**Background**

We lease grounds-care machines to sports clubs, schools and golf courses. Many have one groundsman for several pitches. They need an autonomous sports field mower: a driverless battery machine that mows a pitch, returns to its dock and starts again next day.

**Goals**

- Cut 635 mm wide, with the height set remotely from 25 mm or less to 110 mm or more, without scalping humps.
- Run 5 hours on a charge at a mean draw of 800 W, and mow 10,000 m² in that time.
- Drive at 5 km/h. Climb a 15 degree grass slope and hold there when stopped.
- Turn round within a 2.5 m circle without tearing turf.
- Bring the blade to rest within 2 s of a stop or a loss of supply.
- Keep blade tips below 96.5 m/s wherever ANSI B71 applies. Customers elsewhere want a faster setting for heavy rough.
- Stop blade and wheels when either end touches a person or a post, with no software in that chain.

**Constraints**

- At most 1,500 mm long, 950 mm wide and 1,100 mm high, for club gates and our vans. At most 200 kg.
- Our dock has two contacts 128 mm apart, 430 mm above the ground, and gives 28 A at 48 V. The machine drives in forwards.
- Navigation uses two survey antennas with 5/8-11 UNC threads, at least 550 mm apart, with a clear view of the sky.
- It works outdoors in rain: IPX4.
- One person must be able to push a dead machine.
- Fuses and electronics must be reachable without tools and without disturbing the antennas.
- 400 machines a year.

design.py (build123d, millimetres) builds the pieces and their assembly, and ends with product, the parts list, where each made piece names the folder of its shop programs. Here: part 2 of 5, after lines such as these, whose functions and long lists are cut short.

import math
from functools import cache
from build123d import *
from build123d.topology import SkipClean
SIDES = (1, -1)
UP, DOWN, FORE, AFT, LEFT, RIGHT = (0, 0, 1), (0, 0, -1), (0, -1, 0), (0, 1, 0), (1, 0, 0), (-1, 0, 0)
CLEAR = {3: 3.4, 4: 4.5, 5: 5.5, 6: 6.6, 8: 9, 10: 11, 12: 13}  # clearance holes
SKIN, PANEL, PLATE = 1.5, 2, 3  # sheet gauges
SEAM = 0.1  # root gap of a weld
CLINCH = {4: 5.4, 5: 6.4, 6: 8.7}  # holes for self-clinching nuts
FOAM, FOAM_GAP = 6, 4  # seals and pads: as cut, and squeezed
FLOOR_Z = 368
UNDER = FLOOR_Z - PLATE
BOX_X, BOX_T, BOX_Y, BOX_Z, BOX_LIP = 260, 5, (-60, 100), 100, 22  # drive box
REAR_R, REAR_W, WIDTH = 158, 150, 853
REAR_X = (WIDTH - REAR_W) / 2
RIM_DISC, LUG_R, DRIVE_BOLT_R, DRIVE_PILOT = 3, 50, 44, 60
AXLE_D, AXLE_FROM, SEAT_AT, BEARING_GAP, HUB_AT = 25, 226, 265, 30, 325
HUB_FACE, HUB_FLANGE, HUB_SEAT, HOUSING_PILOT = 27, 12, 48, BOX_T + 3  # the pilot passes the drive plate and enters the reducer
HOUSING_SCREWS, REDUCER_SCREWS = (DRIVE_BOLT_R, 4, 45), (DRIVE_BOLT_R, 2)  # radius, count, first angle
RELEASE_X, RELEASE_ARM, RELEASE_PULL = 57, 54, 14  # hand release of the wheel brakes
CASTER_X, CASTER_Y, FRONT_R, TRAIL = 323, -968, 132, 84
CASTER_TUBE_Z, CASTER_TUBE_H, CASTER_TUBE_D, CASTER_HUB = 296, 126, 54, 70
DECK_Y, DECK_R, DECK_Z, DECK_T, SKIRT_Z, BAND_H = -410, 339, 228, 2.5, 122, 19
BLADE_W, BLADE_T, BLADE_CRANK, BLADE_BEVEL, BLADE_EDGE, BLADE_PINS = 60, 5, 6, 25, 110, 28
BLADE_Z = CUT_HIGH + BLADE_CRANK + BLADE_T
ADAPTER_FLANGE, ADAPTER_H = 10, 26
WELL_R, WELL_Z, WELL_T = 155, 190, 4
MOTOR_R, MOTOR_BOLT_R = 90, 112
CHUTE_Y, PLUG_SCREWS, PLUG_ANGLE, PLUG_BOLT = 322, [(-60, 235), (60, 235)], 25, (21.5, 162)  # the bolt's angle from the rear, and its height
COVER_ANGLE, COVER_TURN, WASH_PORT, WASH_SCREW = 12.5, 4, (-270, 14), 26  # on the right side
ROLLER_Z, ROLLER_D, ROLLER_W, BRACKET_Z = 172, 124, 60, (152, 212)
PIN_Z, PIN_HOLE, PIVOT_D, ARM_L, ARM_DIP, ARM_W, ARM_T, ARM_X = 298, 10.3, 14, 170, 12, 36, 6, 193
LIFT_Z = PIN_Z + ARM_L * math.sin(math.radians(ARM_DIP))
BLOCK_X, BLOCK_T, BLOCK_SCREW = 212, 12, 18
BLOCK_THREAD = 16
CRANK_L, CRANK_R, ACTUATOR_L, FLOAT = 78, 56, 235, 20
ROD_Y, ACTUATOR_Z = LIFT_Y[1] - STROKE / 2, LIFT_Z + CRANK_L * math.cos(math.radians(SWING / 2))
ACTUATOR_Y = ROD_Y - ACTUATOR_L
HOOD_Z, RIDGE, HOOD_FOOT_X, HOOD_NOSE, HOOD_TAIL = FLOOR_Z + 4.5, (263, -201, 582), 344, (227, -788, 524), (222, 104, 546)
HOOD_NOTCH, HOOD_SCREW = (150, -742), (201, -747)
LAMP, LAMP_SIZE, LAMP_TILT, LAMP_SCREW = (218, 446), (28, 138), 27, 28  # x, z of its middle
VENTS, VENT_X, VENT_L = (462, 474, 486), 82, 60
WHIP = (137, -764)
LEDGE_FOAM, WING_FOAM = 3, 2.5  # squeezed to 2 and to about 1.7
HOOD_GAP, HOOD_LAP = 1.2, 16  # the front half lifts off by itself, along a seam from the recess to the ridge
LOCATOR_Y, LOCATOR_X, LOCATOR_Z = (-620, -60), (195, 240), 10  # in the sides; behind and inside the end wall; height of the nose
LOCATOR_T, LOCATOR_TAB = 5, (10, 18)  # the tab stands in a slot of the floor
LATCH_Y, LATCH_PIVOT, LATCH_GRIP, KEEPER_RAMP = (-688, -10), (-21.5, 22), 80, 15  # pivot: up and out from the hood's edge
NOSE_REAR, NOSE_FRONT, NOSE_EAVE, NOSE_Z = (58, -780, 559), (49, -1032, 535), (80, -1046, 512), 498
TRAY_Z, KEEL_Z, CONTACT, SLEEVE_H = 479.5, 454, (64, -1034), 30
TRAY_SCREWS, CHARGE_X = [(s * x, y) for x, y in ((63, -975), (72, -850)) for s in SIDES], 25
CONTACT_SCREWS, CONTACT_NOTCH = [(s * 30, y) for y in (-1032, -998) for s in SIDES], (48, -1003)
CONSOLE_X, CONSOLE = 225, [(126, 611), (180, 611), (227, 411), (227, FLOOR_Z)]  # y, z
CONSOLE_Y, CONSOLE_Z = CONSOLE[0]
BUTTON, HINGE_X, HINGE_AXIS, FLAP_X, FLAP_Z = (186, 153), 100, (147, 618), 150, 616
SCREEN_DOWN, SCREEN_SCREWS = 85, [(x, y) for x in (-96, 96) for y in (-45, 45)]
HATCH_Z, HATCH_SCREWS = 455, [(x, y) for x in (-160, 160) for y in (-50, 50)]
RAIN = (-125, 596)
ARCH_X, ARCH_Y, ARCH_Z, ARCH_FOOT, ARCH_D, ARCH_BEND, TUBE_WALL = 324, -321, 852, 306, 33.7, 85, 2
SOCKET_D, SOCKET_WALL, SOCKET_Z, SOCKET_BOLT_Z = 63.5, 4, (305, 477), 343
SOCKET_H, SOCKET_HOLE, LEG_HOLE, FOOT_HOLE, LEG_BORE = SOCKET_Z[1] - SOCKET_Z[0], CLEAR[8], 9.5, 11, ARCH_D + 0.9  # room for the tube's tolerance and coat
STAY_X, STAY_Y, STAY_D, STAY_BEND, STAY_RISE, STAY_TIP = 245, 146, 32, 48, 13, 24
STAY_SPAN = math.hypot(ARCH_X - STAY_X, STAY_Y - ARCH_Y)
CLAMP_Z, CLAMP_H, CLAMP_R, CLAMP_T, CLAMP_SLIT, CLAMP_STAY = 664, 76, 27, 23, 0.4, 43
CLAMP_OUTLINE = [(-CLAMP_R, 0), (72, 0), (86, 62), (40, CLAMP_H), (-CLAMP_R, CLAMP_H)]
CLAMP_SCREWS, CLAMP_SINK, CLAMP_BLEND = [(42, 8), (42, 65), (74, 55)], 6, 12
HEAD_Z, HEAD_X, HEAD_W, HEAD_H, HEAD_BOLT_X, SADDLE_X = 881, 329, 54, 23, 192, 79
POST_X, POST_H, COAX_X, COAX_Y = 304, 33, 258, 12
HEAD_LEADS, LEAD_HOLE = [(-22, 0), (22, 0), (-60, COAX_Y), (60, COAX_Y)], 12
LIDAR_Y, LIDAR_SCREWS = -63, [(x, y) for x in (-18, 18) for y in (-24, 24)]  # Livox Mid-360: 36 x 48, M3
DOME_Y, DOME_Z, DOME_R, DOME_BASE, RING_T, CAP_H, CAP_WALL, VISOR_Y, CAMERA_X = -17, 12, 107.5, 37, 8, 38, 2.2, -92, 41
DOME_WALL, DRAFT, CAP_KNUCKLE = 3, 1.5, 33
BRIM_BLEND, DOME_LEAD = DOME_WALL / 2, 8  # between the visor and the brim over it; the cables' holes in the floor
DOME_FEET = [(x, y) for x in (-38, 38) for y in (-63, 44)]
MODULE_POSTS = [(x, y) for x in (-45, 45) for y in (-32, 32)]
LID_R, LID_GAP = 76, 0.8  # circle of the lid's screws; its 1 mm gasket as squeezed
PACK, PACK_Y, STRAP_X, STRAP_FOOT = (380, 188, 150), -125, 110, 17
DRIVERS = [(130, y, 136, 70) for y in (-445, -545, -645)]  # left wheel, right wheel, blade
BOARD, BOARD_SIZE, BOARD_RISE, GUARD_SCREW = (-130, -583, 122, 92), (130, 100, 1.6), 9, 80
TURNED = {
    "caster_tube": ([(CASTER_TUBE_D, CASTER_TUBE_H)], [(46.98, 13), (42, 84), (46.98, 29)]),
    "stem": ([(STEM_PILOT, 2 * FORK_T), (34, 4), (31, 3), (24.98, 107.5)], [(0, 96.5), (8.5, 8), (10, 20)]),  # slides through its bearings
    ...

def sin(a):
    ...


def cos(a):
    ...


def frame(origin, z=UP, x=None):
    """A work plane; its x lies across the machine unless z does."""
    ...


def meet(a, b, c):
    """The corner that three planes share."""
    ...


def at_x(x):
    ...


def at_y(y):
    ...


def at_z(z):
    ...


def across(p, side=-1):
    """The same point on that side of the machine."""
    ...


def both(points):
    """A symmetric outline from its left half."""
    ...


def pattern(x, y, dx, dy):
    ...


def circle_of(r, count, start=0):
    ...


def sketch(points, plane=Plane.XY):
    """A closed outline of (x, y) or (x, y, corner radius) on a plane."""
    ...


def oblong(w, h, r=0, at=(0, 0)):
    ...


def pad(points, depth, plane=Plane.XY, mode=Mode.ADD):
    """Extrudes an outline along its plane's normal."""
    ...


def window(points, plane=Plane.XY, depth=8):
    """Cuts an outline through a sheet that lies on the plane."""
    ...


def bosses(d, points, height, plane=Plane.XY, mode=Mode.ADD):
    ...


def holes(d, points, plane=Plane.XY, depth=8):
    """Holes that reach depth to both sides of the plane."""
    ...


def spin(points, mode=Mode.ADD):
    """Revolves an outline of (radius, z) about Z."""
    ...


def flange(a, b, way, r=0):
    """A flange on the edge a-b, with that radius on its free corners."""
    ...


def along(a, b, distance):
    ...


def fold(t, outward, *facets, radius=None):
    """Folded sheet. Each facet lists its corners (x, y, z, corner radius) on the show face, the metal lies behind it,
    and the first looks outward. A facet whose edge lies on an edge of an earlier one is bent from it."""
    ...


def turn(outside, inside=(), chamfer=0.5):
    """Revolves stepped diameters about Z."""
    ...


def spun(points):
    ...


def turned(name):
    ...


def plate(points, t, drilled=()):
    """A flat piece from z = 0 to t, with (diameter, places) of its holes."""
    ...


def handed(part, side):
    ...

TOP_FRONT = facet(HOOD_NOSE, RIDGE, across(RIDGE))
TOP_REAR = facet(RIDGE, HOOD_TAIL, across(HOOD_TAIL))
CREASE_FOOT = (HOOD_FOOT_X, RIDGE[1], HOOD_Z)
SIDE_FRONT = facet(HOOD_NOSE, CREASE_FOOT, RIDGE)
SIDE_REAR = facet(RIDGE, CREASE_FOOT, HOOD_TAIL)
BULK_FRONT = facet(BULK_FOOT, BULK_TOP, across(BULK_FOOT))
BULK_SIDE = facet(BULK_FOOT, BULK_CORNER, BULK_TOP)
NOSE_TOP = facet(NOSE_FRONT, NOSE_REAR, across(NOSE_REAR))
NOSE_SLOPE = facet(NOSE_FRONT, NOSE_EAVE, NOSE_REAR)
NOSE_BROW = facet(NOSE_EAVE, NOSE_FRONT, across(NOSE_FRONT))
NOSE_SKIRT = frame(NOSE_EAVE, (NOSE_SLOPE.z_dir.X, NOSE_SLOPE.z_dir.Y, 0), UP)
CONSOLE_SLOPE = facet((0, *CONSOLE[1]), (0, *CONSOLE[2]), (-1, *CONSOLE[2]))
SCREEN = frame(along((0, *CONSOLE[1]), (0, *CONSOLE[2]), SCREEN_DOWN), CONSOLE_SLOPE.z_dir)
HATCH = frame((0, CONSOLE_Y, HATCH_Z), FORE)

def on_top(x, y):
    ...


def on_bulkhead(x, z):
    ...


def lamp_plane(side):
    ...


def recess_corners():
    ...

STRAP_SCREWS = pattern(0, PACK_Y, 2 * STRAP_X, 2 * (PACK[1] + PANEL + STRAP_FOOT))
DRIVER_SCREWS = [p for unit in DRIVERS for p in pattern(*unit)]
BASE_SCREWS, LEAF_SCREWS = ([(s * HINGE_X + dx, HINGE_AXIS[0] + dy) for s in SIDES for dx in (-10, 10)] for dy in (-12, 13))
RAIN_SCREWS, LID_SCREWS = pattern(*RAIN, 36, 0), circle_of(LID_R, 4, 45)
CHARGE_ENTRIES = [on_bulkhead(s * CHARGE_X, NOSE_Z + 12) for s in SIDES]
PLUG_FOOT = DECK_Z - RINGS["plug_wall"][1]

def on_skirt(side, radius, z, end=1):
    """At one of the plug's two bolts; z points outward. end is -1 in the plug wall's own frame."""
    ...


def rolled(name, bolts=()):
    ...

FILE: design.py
def make_crank_wiper():
    with BuildPart() as part:
        pad(oblong(26, 124, 5), PANEL)
        window(oblong(ARM_T - 0.4, 86.5))
    return part.part


def make_actuator_lug():
    """A rib that also braces the bulkhead behind the nose; x points to the rear, y up. The deck's weight holds the actuator's pin
    at the slot's rear end; ground that lifts a roller slides it forward, so the deck floats by 30 to 45 mm."""
    low = FLOOR_Z - ACTUATOR_Z
    foot, head = (meet(BULK_FRONT.offset(-SKIN - SEAM), at_x(0), at_z(z)) - Vector(0, ACTUATOR_Y, ACTUATOR_Z) for z in (FLOOR_Z, NOSE_Z + 12))
    with BuildPart() as part:
        pad([(foot.Y, low), (190, low), (185, low + 13, 4), (15, low + 13, 8), (15, 15, 10), (-FLOAT - 12, 15, 15), (head.Y + 14, head.Z, 4), (head.Y, head.Z)], ARM_T)
        window(oblong(FLOAT + 10.2, 10.2, 5.1, (-FLOAT / 2, 0)))
    return part.part


def make_lift_block(tapped=True):
    top = UNDER - LIFT_Z
    with BuildPart() as part:
        pad([(-26, top), (-26, 6, 10), (-14, -20, 12), (14, -20, 12), (26, 6, 10), (26, top)], BLOCK_T)
        holes(23, [(0, 0)], depth=BLOCK_T)  # reamed for a bush
        for d, depth in [(6, BLOCK_THREAD), (5, BLOCK_THREAD + 3)] if tapped else []:
            holes(d, pattern(0, BLOCK_T / 2, 2 * BLOCK_SCREW, 0), at_y(top), depth)
    return part.part


# ---------------------------------------------------------------- hood and bulkhead

def side_line(a, b):
    """The plane through two points of the hood's front side, square to it; it faces the front half."""
    return frame(a, SIDE_FRONT.z_dir.cross(Vector(b) - Vector(a)), SIDE_FRONT.z_dir)


def hood_seam():
    return side_line(recess_corners()[2], RIDGE)


def make_hood_front():
    front, back, foot = BULK_SIDE.offset(-SKIN - 1.5), at_y(RIDGE[1] - HOOD_GAP), at_z(HOOD_Z)
    corner, ridge = meet(TOP_FRONT, SIDE_FRONT, front), meet(TOP_FRONT, SIDE_FRONT, back)
    recess = [p + SIDE_FRONT.z_dir * SKIN for p in recess_corners()[:3]]
    side = [corner, meet(SIDE_FRONT, front, foot), *recess, meet(SIDE_FRONT, hood_seam(), TOP_FRONT.offset(-8)), ridge]
    with BuildPart() as part:
        add(fold(SKIN, UP, both([on_top(*HOOD_NOTCH).origin, corner, ridge]), side, [across(p) for p in side]))
        holes(CLEAR[5], pattern(0, 0, 2 * HOOD_SCREW[0], 0), on_top(0, HOOD_SCREW[1]))
    return part.part


def in_the_side(walls, depth, t):
    """A flat piece t thick whose outer face lies depth under the hood's front side, bounded by these planes."""
    corners = [SIDE_FRONT.to_local_coords(meet(a, b, SIDE_FRONT.offset(-depth))) for a, b in zip(walls, walls[1:] + walls[:1])]
    return plate([(p.X, p.Y) for p in corners], t)


def on_side(side, depth, t):
    """Where such a piece lies; on the right it is turned over."""
    plane = SIDE_FRONT.offset(-depth - t * (side > 0))
    return at(across(plane.origin, side), Vector(across(plane.z_dir, side)) * side, across(plane.x_dir, side))


def make_hood_cheek():
    """The side between recess and crease; it belongs to the rear half."""
    _, _, c, d = recess_corners()
    return in_the_side([side_line(c, d), at_z(HOOD_Z), at_y(RIDGE[1] - 0.22), TOP_FRONT.offset(-3), hood_seam().offset(-HOOD_GAP)], 0, SKIN)


def under_the_seam(t):
    """A strip along the recess and up the seam to the ridge."""
    a, b, c, d = recess_corners()
    recess = [frame(p, (q - p).cross(Vector(UP)), UP).offset(-SKIN - SEAM) for p, q in ((a, b), (b, c), (c, d))]
    seam, top = hood_seam(), TOP_FRONT.offset(-2 * SKIN - PANEL + 0.2)
    lap = [plane.offset(HOOD_LAP) for plane in (seam, side_line(b, c), side_line(a, b))]
    return in_the_side([at_z(FLOOR_Z + FOAM + 2), *recess, seam.offset(-9), at_y(RIDGE[1]), top, *lap], SKIN + PANEL, t)


def make_cheek_lip():
    return under_the_seam(SKIN)


def make_cheek_seal():
    return under_the_seam(LEDGE_FOAM)


def under_the_ridge(rear, depth, t):
    """A strip under the hood's top, from the front half's lap to rear behind the ridge. Its origin is the ridge's middle."""
    here, plane = on_top(0, RIDGE[1]), TOP_FRONT.offset(-SKIN - PANEL)
    corners = [here.to_local_coords(meet(plane, SIDE_FRONT.offset(-depth), at_y(RIDGE[1] + y))) for y in (-HOOD_LAP, rear)]
    return plate(both([(p.X, p.Y) for p in corners]), t)


def make_ridge_lip():
    return under_the_ridge(8, SKIN + PANEL, SKIN)


def make_ridge_seal():
    return under_the_ridge(1, SKIN + PANEL, LEDGE_FOAM)


def make_hood_locator():
    """Its nose reaches over the seal to the hood's wall, at x = 0; the ramp above leads the wall in."""
    a, b = LOCATOR_TAB
    return plate([(8, 0), (a, 0), (a, -PLATE), (b, -PLATE), (b, 0), (20, 0), (20, 30, 2), (12, 30, 2), (0.5, LOCATOR_Z, 1), (0.5, FOAM + 1), (8, FOAM + 1)], LOCATOR_T)


def locator_places():
    ends = [(Vector(LOCATOR_X[0], HOOD_TAIL[1] - 0.5), Vector(AFT)), (Vector(LOCATOR_X[1], HOOD_TAIL[1] - 0.5 - SKIN), Vector(FORE))]
    sides = [(meet(wall.offset(-SKIN), at_y(y), at_z(FLOOR_Z + LOCATOR_Z)), Vector(-wall.z_dir.X, -wall.z_dir.Y)) for wall, y in zip((SIDE_FRONT, SIDE_REAR), LOCATOR_Y)]
    return [at((s * p.X, p.Y, FLOOR_Z), Vector(across(way, s)).cross(Vector(UP)), across(way, s)) for p, way in sides + ends for s in SIDES]


def make_hood_rear():
    front, back, foot = at_y(RIDGE[1] + 0.22), at_y(HOOD_TAIL[1]), at_z(HOOD_Z)
    side = [meet(TOP_REAR, SIDE_REAR, front), meet(SIDE_REAR, front, foot), meet(SIDE_REAR, back, foot), meet(TOP_REAR, SIDE_REAR, back)]
    with BuildPart() as part:
        add(fold(SKIN, UP, both([side[0], side[3]]), side, [across(p) for p in side]))
    return part.part


def make_hood_end():
    top, side, back = TOP_REAR.offset(-SKIN - SEAM), SIDE_REAR.offset(-SKIN - SEAM), at_y(HOOD_TAIL[1] - 0.5)
    a, b = meet(top, side, back), meet(side, back, at_z(HOOD_Z - 0.4))
    return plate(both([(a.X, a.Z, 2), (b.X, b.Z)]), SKIN)


def hood_recess(side):
    a, b, c, d = recess_corners()
    low = lambda p: (p.X, p.Y, a.Z)
    with BuildPart() as part:
        add(fold(SKIN, LEFT, [b, c, low(c), low(b)], [b, low(b), a], [c, low(c), d]))
    return handed(part.part, side)


def make_left_recess():
    return hood_recess(1)


def make_right_recess():
    return hood_recess(-1)


def make_hood_stiffener():
    x = HOOD_SCREW[0] + 14
    top = both([(x, 32, 0), (x, -8, 0, 3), (x - 19, -8, 0, 3), (HOOD_NOTCH[0], 15, 0)])
    with BuildPart() as part:
        add(fold(SKIN, UP, top, flange(top[0], top[-1], (0, 0, -16), 3)))
        holes(CLEAR[5], pattern(0, 0, 2 * HOOD_SCREW[0], 0))
    return part.part


def make_keeper():
    """Its back lies on the hood at z = 0; the fork rises outward, so that the latch's pull keeps its bulb in."""
    back = both([(17, 0, 0), (17, -26, 0, 4)])
    fork = both([(x, z * sin(KEEPER_RAMP), z * cos(KEEPER_RAMP), r) for x, z, r in ((17, 0, 0), (17, 31, 4), (6.5, 31, 4), (6.5, 7.5, 2))])
    with BuildPart() as part:
        add(fold(PLATE, DOWN, back, fork))
    return part.part


def make_hood_seal():
    """The left one as it lies; turned over, it is the right one."""
    foot = at_z(HOOD_Z)
    a, b, c, d = recess_corners()
    path = [meet(SIDE_FRONT, BULK_SIDE.offset(-8), foot), a, b, c, d, Vector(CREASE_FOOT), meet(SIDE_REAR, at_y(HOOD_TAIL[1]), foot), Vector(0, HOOD_TAIL[1])]
    walls = [frame((p.X, p.Y, 0), Vector(q.Y - p.Y, p.X - q.X, 0), UP) for p, q in zip(path, path[1:])]
    ends = [BULK_SIDE.offset(-SKIN - SEAM), at_x(SEAM / 2)]

    def edge(by):
        planes = [ends[0], *(w.offset(by) for w in walls), ends[1]]
        return [tuple(meet(p, q, at_z(FLOOR_Z)))[:2] for p, q in zip(planes, planes[1:])]

    return plate(edge(3.5) + edge(-5.5)[::-1], FOAM)


def under_the_joint(front, rear, depth, t):
    """A strip t thick, depth under the hood's top, from front to rear of the hood's front edge. Its origin is the ledge's."""
    here, notch, up = on_top(0, WHIP[1]), on_top(*HOOD_NOTCH).origin, TOP_FRONT.z_dir
    slant = up.cross(meet(TOP_FRONT, SIDE_FRONT, BULK_SIDE.offset(-SKIN - 1.5)) - notch)
    edge = lambda by: [frame(notch, way).offset(by) for way in (up.cross(Vector(LEFT)), slant)]
    ends = [BULK_SIDE.offset(-SKIN - 1.2)] * (front < -2) + [SIDE_FRONT.offset(-SKIN - 1.2)] * (rear > 0)
    walls = [*edge(front), *ends, *edge(rear)[::-1]]
    rim = [here.to_local_coords(meet(a, b, TOP_FRONT.offset(-depth))) for a, b in zip(walls, walls[1:])]
    return plate([(p.X, p.Y) for p in rim] + [(-p.X, p.Y) for p in reversed(rim)], t)


def make_ledge_spacer():
    return under_the_joint(-10, -2, SKIN, PANEL)


def make_ledge_lip():
    return under_the_joint(-10, 7, SKIN + PANEL, SKIN)


def make_ledge_seal():
    return under_the_joint(-1.9, 6, SKIN, LEDGE_FOAM)


def wing_seal_plane(side):
    """Behind the bulkhead's wing, where the hood's side meets it; y runs along that edge."""
    back = BULK_SIDE.offset(-SKIN)
    low, high = (meet(back, SIDE_FRONT.offset(-3.5), p) for p in (at_z(FLOOR_Z + FOAM + 1.5), TOP_FRONT.offset(-7)))
    return frame(across((low + high) / 2, side), across(-back.z_dir, side), across((high - low).cross(back.z_dir), side)), (high - low).length


def make_wing_seal():
    return plate(oblong(7, round(wing_seal_plane(1)[1])), WING_FOAM)


def make_bulkhead():
    top, foot = TOP_FRONT.offset(-SKIN - 0.2), at_z(FLOOR_Z)
    high, low = meet(BULK_FRONT, BULK_SIDE, top), meet(BULK_FRONT, BULK_SIDE, foot)
    wing = [high, low, meet(BULK_SIDE, SIDE_FRONT, foot), meet(BULK_SIDE, SIDE_FRONT, top)]
    with BuildPart() as part:
        add(fold(SKIN, FORE, both([high, low]), wing, [across(p) for p in wing]))
        for s in SIDES:
            window(oblong(*LAMP_SIZE, 3), lamp_plane(s))
            holes(CLEAR[4], pattern(0, 0, 2 * LAMP_SCREW, 0), lamp_plane(s))
            for z in VENTS:
                window(oblong(VENT_L, 4, 2), on_bulkhead(s * VENT_X, z))
        for entry in CHARGE_ENTRIES:
            holes(LEAD_HOLE, [(0, 0)], entry)
    return part.part


def make_ledge():
    """Its origin is on the middle line between the whip antennas, in its top face."""
    here, hood = on_top(0, WHIP[1]), on_top(*HOOD_NOTCH).origin
    tip = meet(TOP_FRONT, BULK_SIDE, SIDE_FRONT.offset(-2))
    rim = [here.to_local_coords(p) for p in (meet(TOP_FRONT, BULK_FRONT, BULK_SIDE), tip, tip + Vector(-1, 1.2, 0.1), hood + Vector(-0.5, -2, 0))]
    with BuildPart() as part:
        pad(both([(p.X, p.Y) for p in rim]), -SKIN)
        holes(12.3, pattern(0, 0, 2 * WHIP[0], 0))
    return part.part


# ---------------------------------------------------------------- nose

def make_nose_cover():
    brow, front, back = NOSE_BROW.offset(-SKIN - SEAM), at_y(NOSE_EAVE[1] + SKIN + SEAM), at_y(NOSE_REAR[1])
    wall, ledge = BULK_FRONT.offset(0.3), TOP_FRONT.offset(SKIN * 0.8 + SEAM)
    top = [meet(NOSE_TOP, NOSE_SLOPE, p) for p in (back, brow)]
    eave = [meet(NOSE_SLOPE, NOSE_SKIRT, p) for p in (brow, wall)]
    slope = [*top, *eave, meet(NOSE_SLOPE, wall, ledge), meet(NOSE_SLOPE, ledge, back)]
    skirt = [*eave, meet(NOSE_SKIRT, wall, at_z(NOSE_Z)), meet(NOSE_SKIRT, front, at_z(NOSE_Z))]
    with BuildPart() as part:
        add(fold(SKIN, UP, both(top), *([across(p, s) for p in f] for f in (slope, skirt) for s in SIDES)))
    return part.part


def make_nose_front():
    x, y, z = NOSE_EAVE
    face = both([(x, y, z), (x, y, NOSE_Z), (61, y, NOSE_Z), (61, y, KEEL_Z + 10), (50, y, KEEL_Z)])
    with BuildPart() as part:
        add(fold(SKIN, FORE, face, both([NOSE_EAVE, NOSE_FRONT])))
    return part.part


def make_nose_back():
    back, slope = at_y(NOSE_REAR[1] - SKIN - 0.3), NOSE_SLOPE.offset(-SKIN - SEAM)
    a, b = meet(NOSE_TOP.offset(-SKIN - SEAM), slope, back), meet(TOP_FRONT.offset(0.2), slope, back)
    return plate(both([(a.X, a.Z, 2), (b.X - 1.5, b.Z + 1), (b.X - 1.5, b.Z)]), SKIN)


def make_nose_floor():
    """Its front corners are notched for the pins' nuts and lugs"""
    side, level, (x, y) = NOSE_SKIRT.offset(-SKIN - SEAM), at_z(NOSE_Z + PLATE), CONTACT_NOTCH
    rim = [meet(side, p, level) for p in (at_y(y), BULK_FRONT.offset(SEAM))]
    with BuildPart() as part:
        pad(both([(x, NOSE_EAVE[1] + SKIN + SEAM), (x, y, 3), *((p.X, p.Y) for p in rim)]), PLATE)
        holes(7.1, TRAY_SCREWS)  # clinch standoffs
        holes(CLINCH[5], CONTACT_SCREWS)
    return part.part


def make_contact_plate():
    """It takes both pins, tightened on the bench, and is screwed under the nose."""
    outline = both([(77, NOSE_EAVE[1] + SKIN + 0.4, 2), (77, -1021, 2), (66, -1021), (66, -988, 4)])
    return plate(outline, PLATE, [(14.3, pattern(0, CONTACT[1], 2 * CONTACT[0], 0)), (CLEAR[5], CONTACT_SCREWS)])


def make_insulator_cap():
    with BuildPart() as part:
        bosses(18, [(0, 0)], PANEL)
        holes(8.5, [(0, 0)])
    return part.part


def make_nose_tray():
    front, rear = (70, -1020, TRAY_Z), (90, -834, TRAY_Z)
    with BuildPart() as part:
        add(fold(SKIN, DOWN, both([front, rear]), *(flange(across(front, s), across(rear, s), (0, 0, NOSE_Z - TRAY_Z)) for s in SIDES)))
        holes(CLEAR[5], TRAY_SCREWS, at_z(TRAY_Z))
    return part.part


def make_nose_keel():
    front, rear = NOSE_EAVE[1] + SKIN + 0.6, -868
    section = [(42, KEEL_Z), (53, KEEL_Z + 11), (53, TRAY_Z)]
    strip = lambda a, b: [(a[0], front, a[1]), (a[0], rear, a[1]), (b[0], rear, b[1]), (b[0], front, b[1])]
    with BuildPart() as part:
        add(fold(SKIN, DOWN, strip(across(section[0]), section[0]), *(strip(across(a, s), across(b, s)) for s in SIDES for a, b in zip(section, section[1:]))))
    return part.part


# ---------------------------------------------------------------- console

def make_console_body():
    side = [(CONSOLE_X, CONSOLE_Y, FLOOR_Z), *((CONSOLE_X, *p) for p in CONSOLE)]
    with BuildPart() as part:
        add(fold(PANEL, FORE, both(side[:2]), side, [across(p) for p in side]))
        window(oblong(296, 120, 12), HATCH)
        holes(CLINCH[4], HATCH_SCREWS, HATCH)
        holes(CLINCH[4], RAIN_SCREWS, at_y(CONSOLE_Y))
        holes(8, [RAIN], at_y(CONSOLE_Y))
    return part.part


def make_console_back():
    x = CONSOLE_X - PANEL - SEAM
    line = [(CONSOLE_Y + PANEL + SEAM, CONSOLE_Z), *CONSOLE[1:]]
    strips = [both([(x, *a, 2.5 * (k == 0)), (x, *b)]) for k, (a, b) in enumerate(zip(line, line[1:]))]
    with BuildPart() as part:
        add(fold(PANEL, UP, *strips))
        holes(22.3, pattern(0, BUTTON[1], 2 * BUTTON[0], 0), at_z(CONSOLE_Z))  # IEC 60947-5-1 22 mm mounting hole
        holes(CLINCH[4], BASE_SCREWS, at_z(CONSOLE_Z))
        window(oblong(178, 106, 4), SCREEN)
        holes(CLINCH[4], SCREEN_SCREWS, SCREEN)
    return part.part


def make_hatch_cover():
    return plate(oblong(340, 140, 8), SKIN, [(CLEAR[4], HATCH_SCREWS)])


def make_flap():
    knee = meet(CONSOLE_SLOPE.offset(12), at_z(FLAP_Z), at_x(FLAP_X))
    top = both([knee, (FLAP_X, HINGE_AXIS[0] + 6, FLAP_Z, 4)])
    with BuildPart() as part:
        add(fold(PANEL, UP, top, flange(top[0], top[-1], along((0, 0, 0), Vector(0, *CONSOLE[2]) - Vector(0, *CONSOLE[1]), 165), 12)))
        holes(CLINCH[4], LEAF_SCREWS, at_z(FLAP_Z))
    return part.part


# ---------------------------------------------------------------- arch, stays and sensor head

def bent_tube(path, d, bend):
    with BuildPart() as part:
        with BuildLine() as line:
            FilletPolyline(*path, radius=bend)
        with BuildSketch(Plane(path[0], z_dir=UP)):
            Circle(d / 2)
            Circle(d / 2 - TUBE_WALL, mode=Mode.SUBTRACT)
        sweep(path=line.line)
    return part.part


def make_arch():
    with BuildPart() as part:
        add(bent_tube([(x, 0, z) for x, z in both([(-ARCH_X, ARCH_FOOT), (-ARCH_X, ARCH_Z)])], ARCH_D, ARCH_BEND))
        holes(LEG_HOLE, pattern(0, SOCKET_BOLT_Z, 2 * ARCH_X, 0), Plane.XZ, ARCH_D)
        holes(LEAD_HOLE, HEAD_LEADS[:2], at_z(ARCH_Z + ARCH_D / 2), 10)
        holes(CLEAR[8], pattern(0, 0, 2 * HEAD_BOLT_X, 0), at_z(ARCH_Z + ARCH_D / 2), 10)  # room for the bolts' tips
    return part.part


STAY_KNEE = CLAMP_Z + CLAMP_STAY - STAY_SPAN * sin(STAY_RISE) / cos(STAY_RISE) - FLOOR_Z
STAY_RUN = STAY_SPAN / cos(STAY_RISE) - STAY_TIP


def make_stay():
    return bent_tube([(0, 0, 0), (0, 0, STAY_KNEE), (STAY_RUN * cos(STAY_RISE), 0, STAY_KNEE + STAY_RUN * sin(STAY_RISE))], STAY_D, STAY_BEND)


def make_socket():
    with BuildPart() as part:
        turn(*TURNED["socket"])
        holes(SOCKET_HOLE, [(0, SOCKET_BOLT_Z - SOCKET_Z[0])], Plane.XZ, SOCKET_D)
    return part.part


def make_foot_bush():
    """The socket's bolt keeps it in."""
    with BuildPart() as part:
        turn(*TURNED["foot_bush"])
        holes(FOOT_HOLE, [(0, SOCKET_BOLT_Z - SOCKET_Z[0] + 6)], Plane.XZ, SOCKET_D)
    return part.part


def clamp_half(face, tapped):
    """Half of a stay clamp, on the +z or -z side of the slit; x runs along the stay, y up the arch's leg."""
    waist = math.sqrt((CLAMP_R + CLAMP_BLEND) ** 2 - (CLAMP_T + CLAMP_BLEND) ** 2)
    with BuildPart() as part:
        with BuildSketch(Plane.XZ) as section:
            Circle(CLAMP_R)
            with Locations((45, 0)):
                Rectangle(90, 2 * CLAMP_T)
            fillet(section.vertices().filter_by_position(Axis.X, 5, waist), CLAMP_BLEND)
        extrude(amount=-CLAMP_H)
        pad(CLAMP_OUTLINE, face * CLAMP_R, at_z(face * CLAMP_SLIT), Mode.INTERSECT)
        holes(ARCH_D, [(0, 0)], Plane.XZ, CLAMP_H + 1)
        bosses(STAY_D, [(0, 0)], 110, frame((0, CLAMP_STAY, 0), (cos(STAY_RISE), -sin(STAY_RISE), 0), UP), Mode.SUBTRACT)
        holes(5 if tapped else CLEAR[5], CLAMP_SCREWS, depth=CLAMP_R)
        if not tapped:
            holes(10, CLAMP_SCREWS, at_z(face * CLAMP_T), CLAMP_SINK)
    return part.part


def make_left_clamp_cap():
    return clamp_half(1, tapped=False)


def make_left_clamp_body():
    return clamp_half(-1, tapped=True)

def make_right_clamp_cap():
    return clamp_half(-1, tapped=False)


def make_right_clamp_body():
    return clamp_half(1, tapped=True)


def make_crossbar():
    top = both([(HEAD_X, -HEAD_W / 2, 0), (HEAD_X, HEAD_W / 2, 0)])
    with BuildPart() as part:
        add(fold(PLATE, UP, top, flange(top[0], top[3], (0, 0, -HEAD_H), 8), flange(top[1], top[2], (0, 0, -HEAD_H), 8)))
        for x, d in [(POST_X, 12.3), (HEAD_BOLT_X, CLEAR[8]), (SADDLE_X, CLINCH[6])]:
            holes(d, pattern(0, 0, 2 * x, 0))
        holes(LEAD_HOLE, HEAD_LEADS + pattern(0, COAX_Y, 2 * COAX_X, 0))
    return part.part


def make_lidar_shelf():
    top = both([(49, -HEAD_W / 2 - SEAM, 0), (49, LIDAR_Y - 33, 0)])
    with BuildPart() as part:
        add(fold(PLATE, UP, top, flange(top[0], top[1], (0, 0, -18)), flange(top[2], top[3], (0, 0, -18))))
        holes(CLEAR[3], [(x, LIDAR_Y + y) for x, y in LIDAR_SCREWS])
        holes(CLEAR[4], [p for p in DOME_FEET if p[1] < 0])
    return part.part


def make_head_plate():
    top = both([(46, 76, 0), (46, HEAD_W / 2 - 0.7, 0)])  # leaves the lid's rear knobs open from below
    with BuildPart() as part:
        add(fold(PLATE, UP, top, flange(top[0], top[-1], (0, 0, -38), 5)))
        holes(CLEAR[4], [p for p in DOME_FEET if p[1] > 0])
    return part.part


def make_dome_saddle():
    top = both([(45, 73, PANEL), (45, -2, PANEL, 6), (71, -2, PANEL, 6), (71, 24, PANEL, 3), (SADDLE_X + 11, 24, PANEL, 5), (SADDLE_X + 11, -20, PANEL, 5)])
    with BuildPart() as part:
        add(fold(PANEL, UP, top, flange(top[0], top[-1], (0, 0, 11), 2)))
        holes(CLEAR[4], [p for p in DOME_FEET if p[1] > 0])
        holes(CLEAR[6], pattern(0, 0, 2 * SADDLE_X, 0))
        holes(LEAD_HOLE, HEAD_LEADS[:2])
    return part.part


LIDAR_LEAD = (-64, LIDAR_Y + 20)


VISOR = frame((0, VISOR_Y, 18), (0, -cos(DRAFT), -sin(DRAFT)))
CAMERA_HOLE = oblong(20.6, 20.6, 3, (CAMERA_X, 18))


def dome_solid(inset):
    """The bowl with its flat visor for the camera, so far inside its outer face."""
    r, brim, reach = DOME_R - 0.5 - inset, DOME_BASE - DOME_WALL, 2 * DOME_R
    with BuildPart() as part:
        spin([(0, inset), (r - 8, inset, 22 - inset), (r, DOME_BASE), (0, DOME_BASE)])
        extrude(sketch(oblong(122 - 2 * inset, 60, 14 - inset, (0, VISOR_Y + inset + 29)), at_z(DOME_BASE)), DOME_BASE - 3 - inset, DOWN, taper=DRAFT)
        foot, head = (tuple(meet(VISOR.offset(-inset), at_x(0), at_z(z)))[1:] for z in (-1, brim + inset))
        pad([foot, (*head, BRIM_BLEND + inset), (-reach, head[1]), (-reach, -1)], reach, at_x(-DOME_R), Mode.SUBTRACT)
    return part.part


def make_dome_base():
    """Its origin is the middle of its underside."""
    shift = lambda points: [(x, y - DOME_Y) for x, y in points]
    post = lambda d, x, y, z, height, mode=Mode.ADD: extrude(Pos(x, y, z) * Face(Wire.make_circle(d / 2)), height, taper=0.6, mode=mode)
    with BuildPart() as part:
        add(dome_solid(0))
        add(dome_solid(DOME_WALL), mode=Mode.SUBTRACT)
        for x, y in MODULE_POSTS:
            post(6.4, x, y, 1, 17)
            post(2.35, x, y, 18, -15, Mode.SUBTRACT)
        for x, y in shift(DOME_FEET):
            drop = DOME_Z - PANEL * (y > 0)
            post(9, x, y, 1, -drop - 1)
            post(3.4, x, y, -drop, drop + 1.6, Mode.SUBTRACT)
        for x, y in LID_SCREWS:
            post(8.6, x, y, 1, DOME_BASE - 1)
            post(4.2, x, y, DOME_BASE, DOME_WALL - DOME_BASE, Mode.SUBTRACT)
        holes(CLEAR[3], LID_SCREWS, depth=DOME_WALL + 1)
        holes(DOME_LEAD, shift(HEAD_LEADS), depth=4)
        holes(LEAD_HOLE, shift([LIDAR_LEAD]), depth=4)
        window(CAMERA_HOLE, at_y(VISOR_Y), 5)
        for x in range(-30, 31, 5):  # ribs over the lidar
            extrude(sketch(oblong(2.2, 8, at=(x, -72))), 6, DOWN, taper=1)
    return part.part


def make_dome_window():
    return plate(oblong(80, 25, 3, (-12, 0)), PANEL)


def lid_ring(t, hole):
    """A ring with four tabs for the lid's screws."""
    with BuildPart() as part:
        bosses(2 * DOME_R, [(0, 0)], t)
        holes(2 * DOME_R - 24, [(0, 0)], depth=t)
        with BuildSketch(), PolarLocations(LID_R + 11, 4, 45):
            SlotOverall(36, 14)
        extrude(amount=t)
        holes(hole, LID_SCREWS, depth=t)
    return part.part


def make_light_ring():
    return lid_ring(RING_T, 3)


def make_dome_gasket():
    return lid_ring(1, CLEAR[3])


def cap_solid(inset, low=0):
    """A shallow crown on a round knuckle, so far inside the cap's outer face."""
    x, z = DOME_R + 0.2 - CAP_KNUCKLE, -3
    sag = CAP_H - z - CAP_KNUCKLE
    span = (x * x + sag * sag) / (2 * sag)  # between the two centres
    blend, knuckle, crown = math.degrees(math.acos(x / span)), CAP_KNUCKLE - inset, span + CAP_KNUCKLE - inset
    with BuildPart() as part:
        with BuildSketch(Plane.XZ):
            with BuildLine():
                side = CenterArc((x, z), knuckle, 3, blend - 3)
                top = CenterArc((0, CAP_H - inset - crown), crown, blend, 90 - blend)
                Polyline(top @ 1, (0, -20), ((side @ 0).X + 1, -20), side @ 0)
            make_face()
        revolve(axis=Axis.Z)
        split(bisect_by=at_z(low))
    return part.part


def make_dome_cap():
    with BuildPart() as part:
        add(cap_solid(0))
        add(cap_solid(CAP_WALL), mode=Mode.SUBTRACT)
    return part.part


# ---------------------------------------------------------------- battery and electronics mounts

def make_battery_tray():
    x, y = PACK[0] / 2 + FOAM_GAP + PANEL, PACK[1] + PANEL + STRAP_FOOT + 9
    floor = both([(x, -y, 0), (x, y, 0)])
    with BuildPart() as part:
        add(fold(PANEL, DOWN, floor, flange(floor[0], floor[1], (0, 0, 25), 5), flange(floor[2], floor[3], (0, 0, 25), 5)))
        holes(CLEAR[6], [(px, py - PACK_Y) for px, py in STRAP_SCREWS])
        for s in SIDES:
            window(oblong(290, 120, 20, (0, s * PACK[1] / 2)))
    return part.part


def hat(span, height, foot, width, t, hole, hole_at):
    """A strap along Y over something span long and height high, with two feet."""
    line = [(span / 2 + t, height + t), (span / 2 + t, t), (span / 2 + t + foot, t)]
    strip = lambda a, b, r=0: both([(width / 2, *a), (width / 2, *b, r)])
    with BuildPart() as part:
        add(fold(t, UP, strip(across(line[0]), line[0]), *(strip(across(a, s), across(b, s), 4 * (b == line[2])) for s in SIDES for a, b in zip(line, line[1:]))))
        holes(hole, pattern(0, 0, 0, 2 * hole_at))
    return part.part


def make_battery_strap():
    return hat(2 * (PACK[1] + FOAM_GAP), PACK[2] + FOAM_GAP, STRAP_FOOT + 5, 30, PANEL, CLEAR[6], PACK[1] + PANEL + STRAP_FOOT)


def make_strap_pad():
    return plate(oblong(30, 2 * PACK[1] - 16), FOAM)


def make_pack_pad():
    return plate(oblong(100, 19), FOAM)


def make_board_guard():
    return hat(BOARD_SIZE[0] + 6, 34, 19, 56, SKIN, CLEAR[5], GUARD_SCREW)


def make_heat_plate():
    x, y = DRIVERS[1][:2]
    return plate(oblong(156, 300, 6), 5, [(CLEAR[5], [(px - x, py - y) for px, py in DRIVER_SCREWS])])


def make_control_board():
    return plate(oblong(*BOARD_SIZE[:2]), BOARD_SIZE[2], [(3.2, pattern(0, 0, *BOARD[2:]))])


# ---------------------------------------------------------------- plain turned and rolled pieces

def make_caster_tube():  # 6005 seats
    return turned("caster_tube")


def make_stem():
    return turned("stem")


def make_hub_spacer():
    return turned("hub_spacer")


def make_fork_spacer():
    return turned("fork_spacer")


def make_axle_spacer():
    return turned("axle_spacer")


def make_lift_shaft():
    return turned("lift_shaft")


def make_short_pin():  # DIN 6799 groove
    return turned("short_pin")


def make_stem_spacer():
    return turned("stem_spacer")


def make_roller_sleeve():
    return turned("roller_sleeve")


def make_slide_bush():
    return turned("slide_bush")


def make_spring_peg():
    return turned("spring_peg")


def make_end_washer():
    return turned("end_washer")


def make_rail_sleeve():
    return turned("rail_sleeve")


def make_socket_bush():
    return turned("socket_bush")


def make_stay_plug():
    return turned("stay_plug")


def make_arch_boss():
    return turned("arch_boss")


def make_post():
    return turned("post")


def make_contact_sleeve():
    return turned("contact_sleeve")


def make_insulator():
    return turned("insulator")


PIN_KEY, PIN_L = (4, 5), sum(length for _, length in TURNED["contact_pin"][0])  # a hexagon socket in the stud: across flats, depth


def make_contact_pin():
    """A key holds it while its nuts are tightened"""
    with BuildPart() as part:
        turn(*TURNED["contact_pin"])
        holes(PIN_KEY[0], [(0, 0)], at_z(PIN_L), PIN_KEY[1] + 2)
        pad(circle_of(PIN_KEY[0] / 2 / cos(30), 6), -PIN_KEY[1], at_z(PIN_L), Mode.SUBTRACT)
    return part.part


SKIRT_BOLTS = [on_skirt(s, DECK_R, PLUG_BOLT[1] - SKIRT_Z) for s in SIDES]
WALL_BOLTS = [on_skirt(s, DECK_R + PLATE, PLUG_BOLT[1] - PLUG_FOOT, -1) for s in SIDES]


def make_deck_skirt():
    return rolled("deck_skirt", SKIRT_BOLTS)


def make_plug_wall():
    """It laps both ends of the skirt from outside and stands on the band, so that the guard is closed all round."""
    return rolled("plug_wall", WALL_BOLTS)


def make_side_cover():
    """The skirt behind it is left uncut"""
    return rolled("side_cover")


def make_deck_band():
    return rolled("deck_band")


def make_well_ring():
    return rolled("well_ring")


# ---------------------------------------------------------------- bought: standard parts

FLATS = {4: 7, 5: 8, 6: 10, 8: 13, 10: 16, 12: 18}


def hexagon(flats, height):
    pad(circle_of(flats / 2 / cos(30), 6), height)
    r = flats / 2
    spin([(0, 0), (2 * r, 0), (2 * r, height - 0.58 * r), (r, height), (0, height)], Mode.INTERSECT)


def shank(d, length):
    tip = min(0.6, 0.12 * d)
    spin([(0, 0), (0, -length), (d / 2 - tip, -length), (d / 2, tip - length), (d / 2, 0)])


@cache
def hex_bolt(d, length):
    with BuildPart() as part:
        hexagon(FLATS[d], {5: 3.5, 6: 4, 8: 5.3, 10: 6.4, 12: 7.5}[d])
        shank(d, length)
    return part.part


@cache
def screw(d, length, button=False):
    """A socket cap screw, or a button head."""
    r = {3: 2.75, 5: 4.25, 6: 5, 8: 6.5}[d] if not button else {4: 3.8, 5: 4.75, 6: 5.25}[d]
    height = 0.55 * d if button else d
    with BuildPart() as part:
        spin([(0, 0), (r, 0), (r, 0.1 * d), (0.8 * r, 0.38 * d), (0.42 * d, height), (0, height)] if button else [(0, 0), (r, 0), (r, height, 0.1 * d), (0, height)])
        pad(circle_of(0.36 * d if button else 0.46 * d, 6), height, at_z(0.45 * height), Mode.SUBTRACT)
        shank(d, length)
    return part.part


@cache
def tapping_screw(d, length):
    r, height = 0.95 * d, 0.83 * d
    with BuildPart() as part:
        spin([(0, -length), (0.1 * d, -length), (d / 2, 0.8 * d - length), (d / 2, 0), (r, 0), (r, 0.58 * height), (0.65 * r, height), (0, height)])
        for recess in (oblong(0.9 * d, 0.22 * d), oblong(0.22 * d, 0.9 * d)):
            pad(recess, height, at_z(0.46 * height), Mode.SUBTRACT)
    return part.part


@cache
def nut(d, thin=False):
    height, over = (d / 2, d / 2) if thin else {4: (3.2, 5), 5: (4.7, 6.2), 6: (5.2, 7), 8: (6.8, 9.2), 10: (8.4, 11.4), 12: (10.8, 14.4)}[d]
    with BuildPart() as part:
        hexagon(FLATS[d], height)
        spin([(0, 0), (0.47 * FLATS[d], 0), (0.47 * FLATS[d], height), *([] if thin else [(0.4 * FLATS[d], over)]), (0, over)])
        holes(d, [(0, 0)], depth=over)
    return part.part


@cache
def ring(bore, outside, height, chamfer=0):
    with BuildPart() as part:
        turn([(outside, height)], [(bore, height)], chamfer)
    return part.part


@cache
def bearing(bore, outside, width):
    """Inner ring, and outer ring with its seals and the row of balls"""
    split_r, land = (bore + 0.32 * (outside - bore)) / 2 + 0.2, (bore + 0.76 * (outside - bore)) / 2
    row, race = width / 4, split_r - 1.2
    inner = [(bore / 2, 0.5), (bore / 2 + 0.5, 0), (split_r - 0.2, 0), (split_r - 0.2, row - 0.05), (race - 0.05, row - 0.05)]
    outer = [(race, row), (split_r, row), (split_r, 0.3), (land, 0.3), (land, 0), (outside / 2 - 0.5, 0), (outside / 2, 0.5)]
    return [spun(half + [(r, width - z) for r, z in reversed(half)]) for half in (inner, outer)]


def make_circlip():
    with BuildPart() as part:
        add(ring(8, 16, 1))
        window([(0, -3.3), (9, -4.6), (9, 4.6), (0, 3.3)])
    return part.part


def flanged_bush(bore, outside, length, flange_d):
    with BuildPart() as part:
        turn([(flange_d, 1), (outside, length - 1)], [(bore + 0.05, length)], 0)
    return part.part


def key(width, length):
    return plate(oblong(width - 0.02, length - 0.1, width / 2 - 0.01), {6: 6, 8: 7}[width])


@cache
def grommet(hole, bore, *places, t=PLATE):
    """For a sheet t thick, with one bore in the middle or one at each place."""
    r, lip = hole / 2, hole / 16 + 1
    with BuildPart() as part:
        spin([(0, -t - lip), (r - 0.5, -t - lip), (r + lip / 2, -t), (r, -t), (r, 0), (r + lip, 0), (r + lip, lip, lip / 2), (0, lip)])
        holes(bore, places or [(0, 0)])
    return part.part


@cache
def clinch_nut(d):
    body, height = {4: (7.9, 2), 5: (8.7, 2), 6: (11, 4)}[d]
    return spun([(d / 2, -0.9), (CLINCH[d] / 2, -0.9), (CLINCH[d] / 2, 0), (body / 2, 0), (body / 2, height), (d / 2, height)])


def make_deck_gland():
    with BuildPart() as part:
        hexagon(24, 18)
        spin([(0, -9), (10, -9), (10, 0), (11.5, 0), (11.5, 26, 4), (0, 26)])
        holes(12, [(0, 0)], depth=30)
    return part.part


def make_gland_nut():
    with BuildPart() as part:
        hexagon(24, 5)
        holes(20, [(0, 0)])
    return part.part


def make_panel_nut():
    with BuildPart() as part:
        hexagon(19, 3)
        holes(16, [(0, 0)])
    return part.part


def make_cable_lug():
    with BuildPart() as part:
        pad(oblong(15, 15, 7.4), 1)
        pad(oblong(7, 12, at=(0, 9)), 1)
        bosses(7, [(0, 0.5)], -13, at_y(12))
        holes(8.4, [(0, 0)])
    return part.part


# ---------------------------------------------------------------- bought: wheels and rollers

def mirrored(half):
    """A section that is symmetric about z = 0, from its upper half."""
    return [*half, *((p[0], -p[1], *p[2:]) for p in reversed(half) if p[1])]


def tyre(section, grooves, count):
    """A tyre with count pitches of cross grooves, each (outline seen from the tread, radius of its floor)."""
    with BuildPart() as part:
        spin(mirrored(section))
    cutters = [Solid.extrude(sketch(outline, at_x(floor)), (30, 0, 0)) for outline, floor in grooves]
    pitch = cutters[0].fuse(*cutters[1:]).clean()
    with SkipClean():
        return part.part.cut(*(Rot(0, 0, 360 * k / count) * pitch for k in range(count)))


def zigzag(line, width):
    return [(u - width / 2, z) for u, z in line] + [(u + width / 2, z) for u, z in reversed(line)]


def make_rear_tyre():
    r, w = REAR_R, REAR_W / 2
    section = [(76, 63), (88, 63), (100, w, 30), (r - 26, w), (r - 11, w - 1.5), (r - 4, w - 8), (r - 1.5, 48), (r - 0.6, 33), (r - 4, 33), (r - 4, 30), (r - 0.5, 30), (r, 0)]
    crown = zigzag([(0, -66), (0, -56), (6, -42), (-5, -21), (5, 0), (-5, 21), (6, 42), (0, 56), (0, 66)], 6.5)
    shoulders = [(oblong(6.5, 14, at=(0, s * (w - 2))), r - 22) for s in SIDES]
    return tyre(section, [(crown, r - 7), *shoulders], 36)


def make_front_tyre():
    r = FRONT_R
    section = [(51, 30), (63, 30), (78, 47, 26), (r - 28, 46), (r - 16, 42), (r - 7, 33), (r - 3, 21), (r - 6, 20), (r - 5, 17), (r - 2.5, 17), (r - 0.5, 8), (r - 3, 8), (r - 3, 5.5), (r, 5.5)]
    return tyre(section, [(oblong(4, 14, at=(0, s * z)), r - deep) for s in SIDES for z, deep in ((29, 9), (44, 22))], 24)


def make_rear_rim():
    disc = HUB_AT + HUB_FACE - REAR_X
    barrel = [(73.5, 46), (73.5, 65.5, 3), (84, 65.5), (85, 69), (87.5, 69), (87.5, 63), (76, 63), (76, 45), (70, 38)]
    with BuildPart() as part:
        spin([(20.2, disc), (20.2, disc + RIM_DISC), (67.5, disc + RIM_DISC, 6), (67.5, 39), *mirrored(barrel), (67.5, -39), (67.5, disc)])
        holes(CLEAR[10], circle_of(LUG_R, 4))
        holes(8, circle_of(LUG_R + 4, 4, 45))
    return part.part


def make_front_rim():
    h = CASTER_HUB / 2
    with BuildPart() as part:
        spin(mirrored([(12, h - 8), (13.99, h - 8), (13.99, h), (18, h), (18, 3, 6), (43, 3, 8), (49, 32.5, 3), (59, 32.5), (60, 35), (62.5, 35), (62.5, 30), (51, 30)]))
    return part.part


def make_roller():
    """Its origin is the inner end of its hub."""
    r, w, mid = ROLLER_D / 2, ROLLER_W / 2, 31.7
    rim = mirrored([(34, w - 13.3), (36, w, 2), (r - 4, w, 18), (r + 1.2, 0, 60)])
    with BuildPart() as part:
        spin([(8.2, 0), (8.2, mid + w - 13.3), *((p[0], p[1] + mid, *p[2:]) for p in rim), (15, mid - w + 13.3), (13, 0)])
    return part.part


def make_caster_cap():
    with BuildPart() as part:
        spin([(0, 4), (CASTER_TUBE_D / 2, 4, 2), (CASTER_TUBE_D / 2, 0), (23.53, 0), (23.53, -9), (22.7, -10), (21, -10), (21, 1), (0, 1)])
    return part.part



MOTOR_AT, MOTOR_SCREWS = BOX_X - 100, circle_of(45, 4, 45)


def make_reducer_case():
    with BuildPart() as part:
        spin([(22, -4), (DRIVE_PILOT / 2, -4), (DRIVE_PILOT / 2, -0.7), (DRIVE_PILOT / 2 + 0.7, 0), (52, 0), (52, -20), (45, -20), (45, -90), (15, -90), (15, -70), (21, -70), (21, -62), (37, -62), (37, -48), (22, -48)])
        pad(oblong(80, 80, 8), -10, at_z(-90))
        holes(30, [(0, 0)], at_z(-95), 5)
        holes(50.1, [(0, 0)], at_z(-100), 3)
        holes(8, circle_of(*HOUSING_SCREWS), depth=18)
        holes(6, circle_of(*REDUCER_SCREWS), depth=14)
        holes(5, MOTOR_SCREWS, at_z(-100), 10)
    return part.part


def make_reducer_output():
    with BuildPart() as part:
        spin([(10, -3), (11, -2), (21.9, -2), (21.9, -48.1), (35, -48.1), (35, -61.9), (0, -61.9), (0, -36), (10, -36)])
        pad(oblong(12.8, 6, at=(6.4, 0)), -34, at_z(-2), Mode.SUBTRACT)
    return part.part


def make_reducer_input():
    with BuildPart() as part:
        turn([(29.8, 26.1), (40, 7.4)], [(14, 27), (0, 6.5)])
        pad(oblong(9.3, 5, at=(4.65, 0)), 27, mode=Mode.SUBTRACT)
    return part.part


def make_wheel_motor():
    with BuildPart() as part:
        spin([(7.1, 2.5), (25, 2.5), (25, 0), (38, 0), (38, -100), (7.1, -100), (7.1, -87), (23, -87), (23, -15), (7.1, -15)])
        with BuildSketch() as face:
            RectangleRounded(80, 80, 8)
            Circle(30, mode=Mode.SUBTRACT)
        extrude(amount=-8)
        holes(CLEAR[5], MOTOR_SCREWS)
        bosses(20, [(0, -35)], 14, at_x(36))
    return part.part


def make_wheel_rotor():
    with BuildPart() as part:
        spin([(0, 30), (7, 30), (7, -15.2), (22.5, -15.2), (22.5, -86.8), (7, -86.8), (7, -106), (28, -106), (28, -111), (7, -111), (7, -126), (3, -126), (3, -138), (0, -138)])
        pad(oblong(5, 4.98, at=(6.5, 0)), 20, at_z(7))  # DIN 6885 key
    return part.part


def make_wheel_brake():
    with BuildPart() as part:
        spin([(7.5, 0), (38, 0), (38, -1), (33, -1), (33, -5), (38, -5), (38, -26, 2), (7.5, -26), (7.5, -11.2), (29, -11.2), (29, -5.8), (7.5, -5.8)])
        bosses(8, [(0, -16)], 10, at_x(36))
    return part.part


def make_brake_lever():
    """The brake's hand release: turning it lifts the armature."""
    with BuildPart() as part:
        bosses(80, [(0, 0)], 3.8, at_z(-4.9))
        pad(oblong(30, 14, 6, (RELEASE_ARM - 8, 0)), 3.8, at_z(-4.9))
        holes(66.1, [(0, 0)])
        holes(4, [(RELEASE_ARM, 0)])
    return part.part


def make_release_sleeve():
    chamber = [(3.05, 16), (3.05, RELEASE_PULL - 8), (4.1, RELEASE_PULL - 8), (4.1, -12), (3.05, -12), (3.05, -14)]
    return spun([(6, -14), (6, 0), (9, 0), (9, 4), (6, 4), (6, 16), *chamber])


def make_release_knob():
    return spun([(0, -30), (3, -30), (3, -12), (4, -12), (4, -8), (3, -8), (3, 17), (6, 17), (6, 24), (13, 26, 1), (13, 32, 2), (0, 33)])


def make_wheel_encoder():
    with BuildPart() as part:
        spin([(7.5, 0), (25, 0), (25, -18, 3), (0, -18), (0, -13), (3.2, -13), (3.2, -1), (7.5, -1)])
        bosses(12, [(0, -9)], 12, at_x(23))
    return part.part


BLADE_PLUG = (-40, 72, 112)  # on the motor


def make_blade_motor():
    """Its origin is the top of its flange."""
    with BuildPart() as part:
        spin([(16.1, -24), (55, -24), (72, -12), (125, -12, 2), (125, 0), (MOTOR_R, 0), (MOTOR_R, 104, 6), (40, 110), (0, 110), (0, 100), (16.1, 100), (16.1, 88), (60, 88), (60, 10), (16.1, 10)])
        with Locations((0, 0, 54)), PolarLocations(MOTOR_R, 40):
            Box(16, 8, 88, mode=Mode.SUBTRACT)
        with Locations((0, 0, -14)), PolarLocations(92, 6, 30):
            Box(56, 6, 8)
        holes(8, circle_of(MOTOR_BOLT_R, 6), depth=12)
        bosses(18, [BLADE_PLUG[::2]], 36, at_y(BLADE_PLUG[1]))
    return part.part


SHAFT_END = BLADE_Z - BLADE_T + 0.5 - WELL_Z


def make_blade_rotor():
    """Its shaft ends in the blade's bore, 0.5 short of the washer."""
    pilot, disc = BLADE_Z - WELL_Z, [(16, 72.2), (52, 72.2), (52, 77.8), (16, 77.8)]
    with BuildPart() as part:
        spin([(6, SHAFT_END), (12, SHAFT_END), (12.48, SHAFT_END + 0.5), (12.48, pilot), (12.5, pilot), (12.5, -26), (16, -26), (16, 10.2), (59, 10.2), (59, 62), (16, 62),
              *disc, (16, 99), (0, 99), (0, SHAFT_END + 30), (6, SHAFT_END + 30)])
        pad(oblong(6, 7.96, at=(12.5, 0)), ADAPTER_H - 3, at_z(pilot + 1.5))
    return part.part


def make_blade_brake():
    """Spring-applied, in the top of the motor's housing"""
    return spun([(17, 64), (60, 64), (60, 88), (17, 88), (17, 78), (53, 78), (53, 72), (17, 72)])


def make_wash_port():
    with BuildPart() as part:
        pad(oblong(24, 2 * WASH_SCREW + 16, 8), PLATE)
        spin([(0, 0), (9, 0), (9, 12), (6, 13), (6, 22), (8, 23), (8, 28), (6.5, 31), (0, 31)])
        holes(8, [(0, 0)], depth=32)
        holes(CLEAR[6], pattern(0, 0, 0, 2 * WASH_SCREW))
    return part.part


def clevis(z0, z1, slot, slot_z, pin_z):
    pad(oblong(29, 24, 3), z1 - z0, at_z(z0))
    pad(oblong(slot, 30), slot_z[1] - slot_z[0], at_z(slot_z[0]), Mode.SUBTRACT)
    holes(10.05, [(0, pin_z)], Plane.YZ, 20)


def make_actuator():
    """Its origin is the pin of its base; y points up."""
    with BuildPart() as part:
        clevis(-12, 46, 6.8, (-13, 40), 0)
        pad(oblong(44, 88, 20, (0, 22)), 32, at_z(46))
        bosses(38, [(0, 0)], 118, at_z(78))
        bosses(42, [(0, 44)], 80, at_z(78))
        bosses(12, [(0, 44)], 8, at_z(158))
        holes(22.2, [(0, 0)], at_z(196), 112)
    return part.part


def make_actuator_rod():
    with BuildPart() as part:
        clevis(-32, 12, 8.6, (-24, 13), 0)
        bosses(22, [(0, 0)], 117, at_z(-149))
    return part.part


# ---------------------------------------------------------------- bought: electrics

def unit(screws, size, body, terminals, fins=0):
    """A potted unit on a 4 mm base with (x, y, diameter) of its terminals, which stand 8 above its body."""
    with BuildPart() as part:
        pad(oblong(*size, 4), 4)
        pad(oblong(*body[:2], min(body[:2]) / 2 - 1 if body[0] == body[1] else 3), body[2])
        for k in range(fins):
            pad(oblong(4, body[1] + 2, at=(8 * (k - (fins - 1) / 2), 0)), -10, at_z(body[2]), Mode.SUBTRACT)
        for x, y, d in terminals.values():
            bosses(d, [(x, y)], 8, at_z(body[2]))
        holes(CLEAR[5], pattern(0, 0, *screws[2:]))
    return part.part
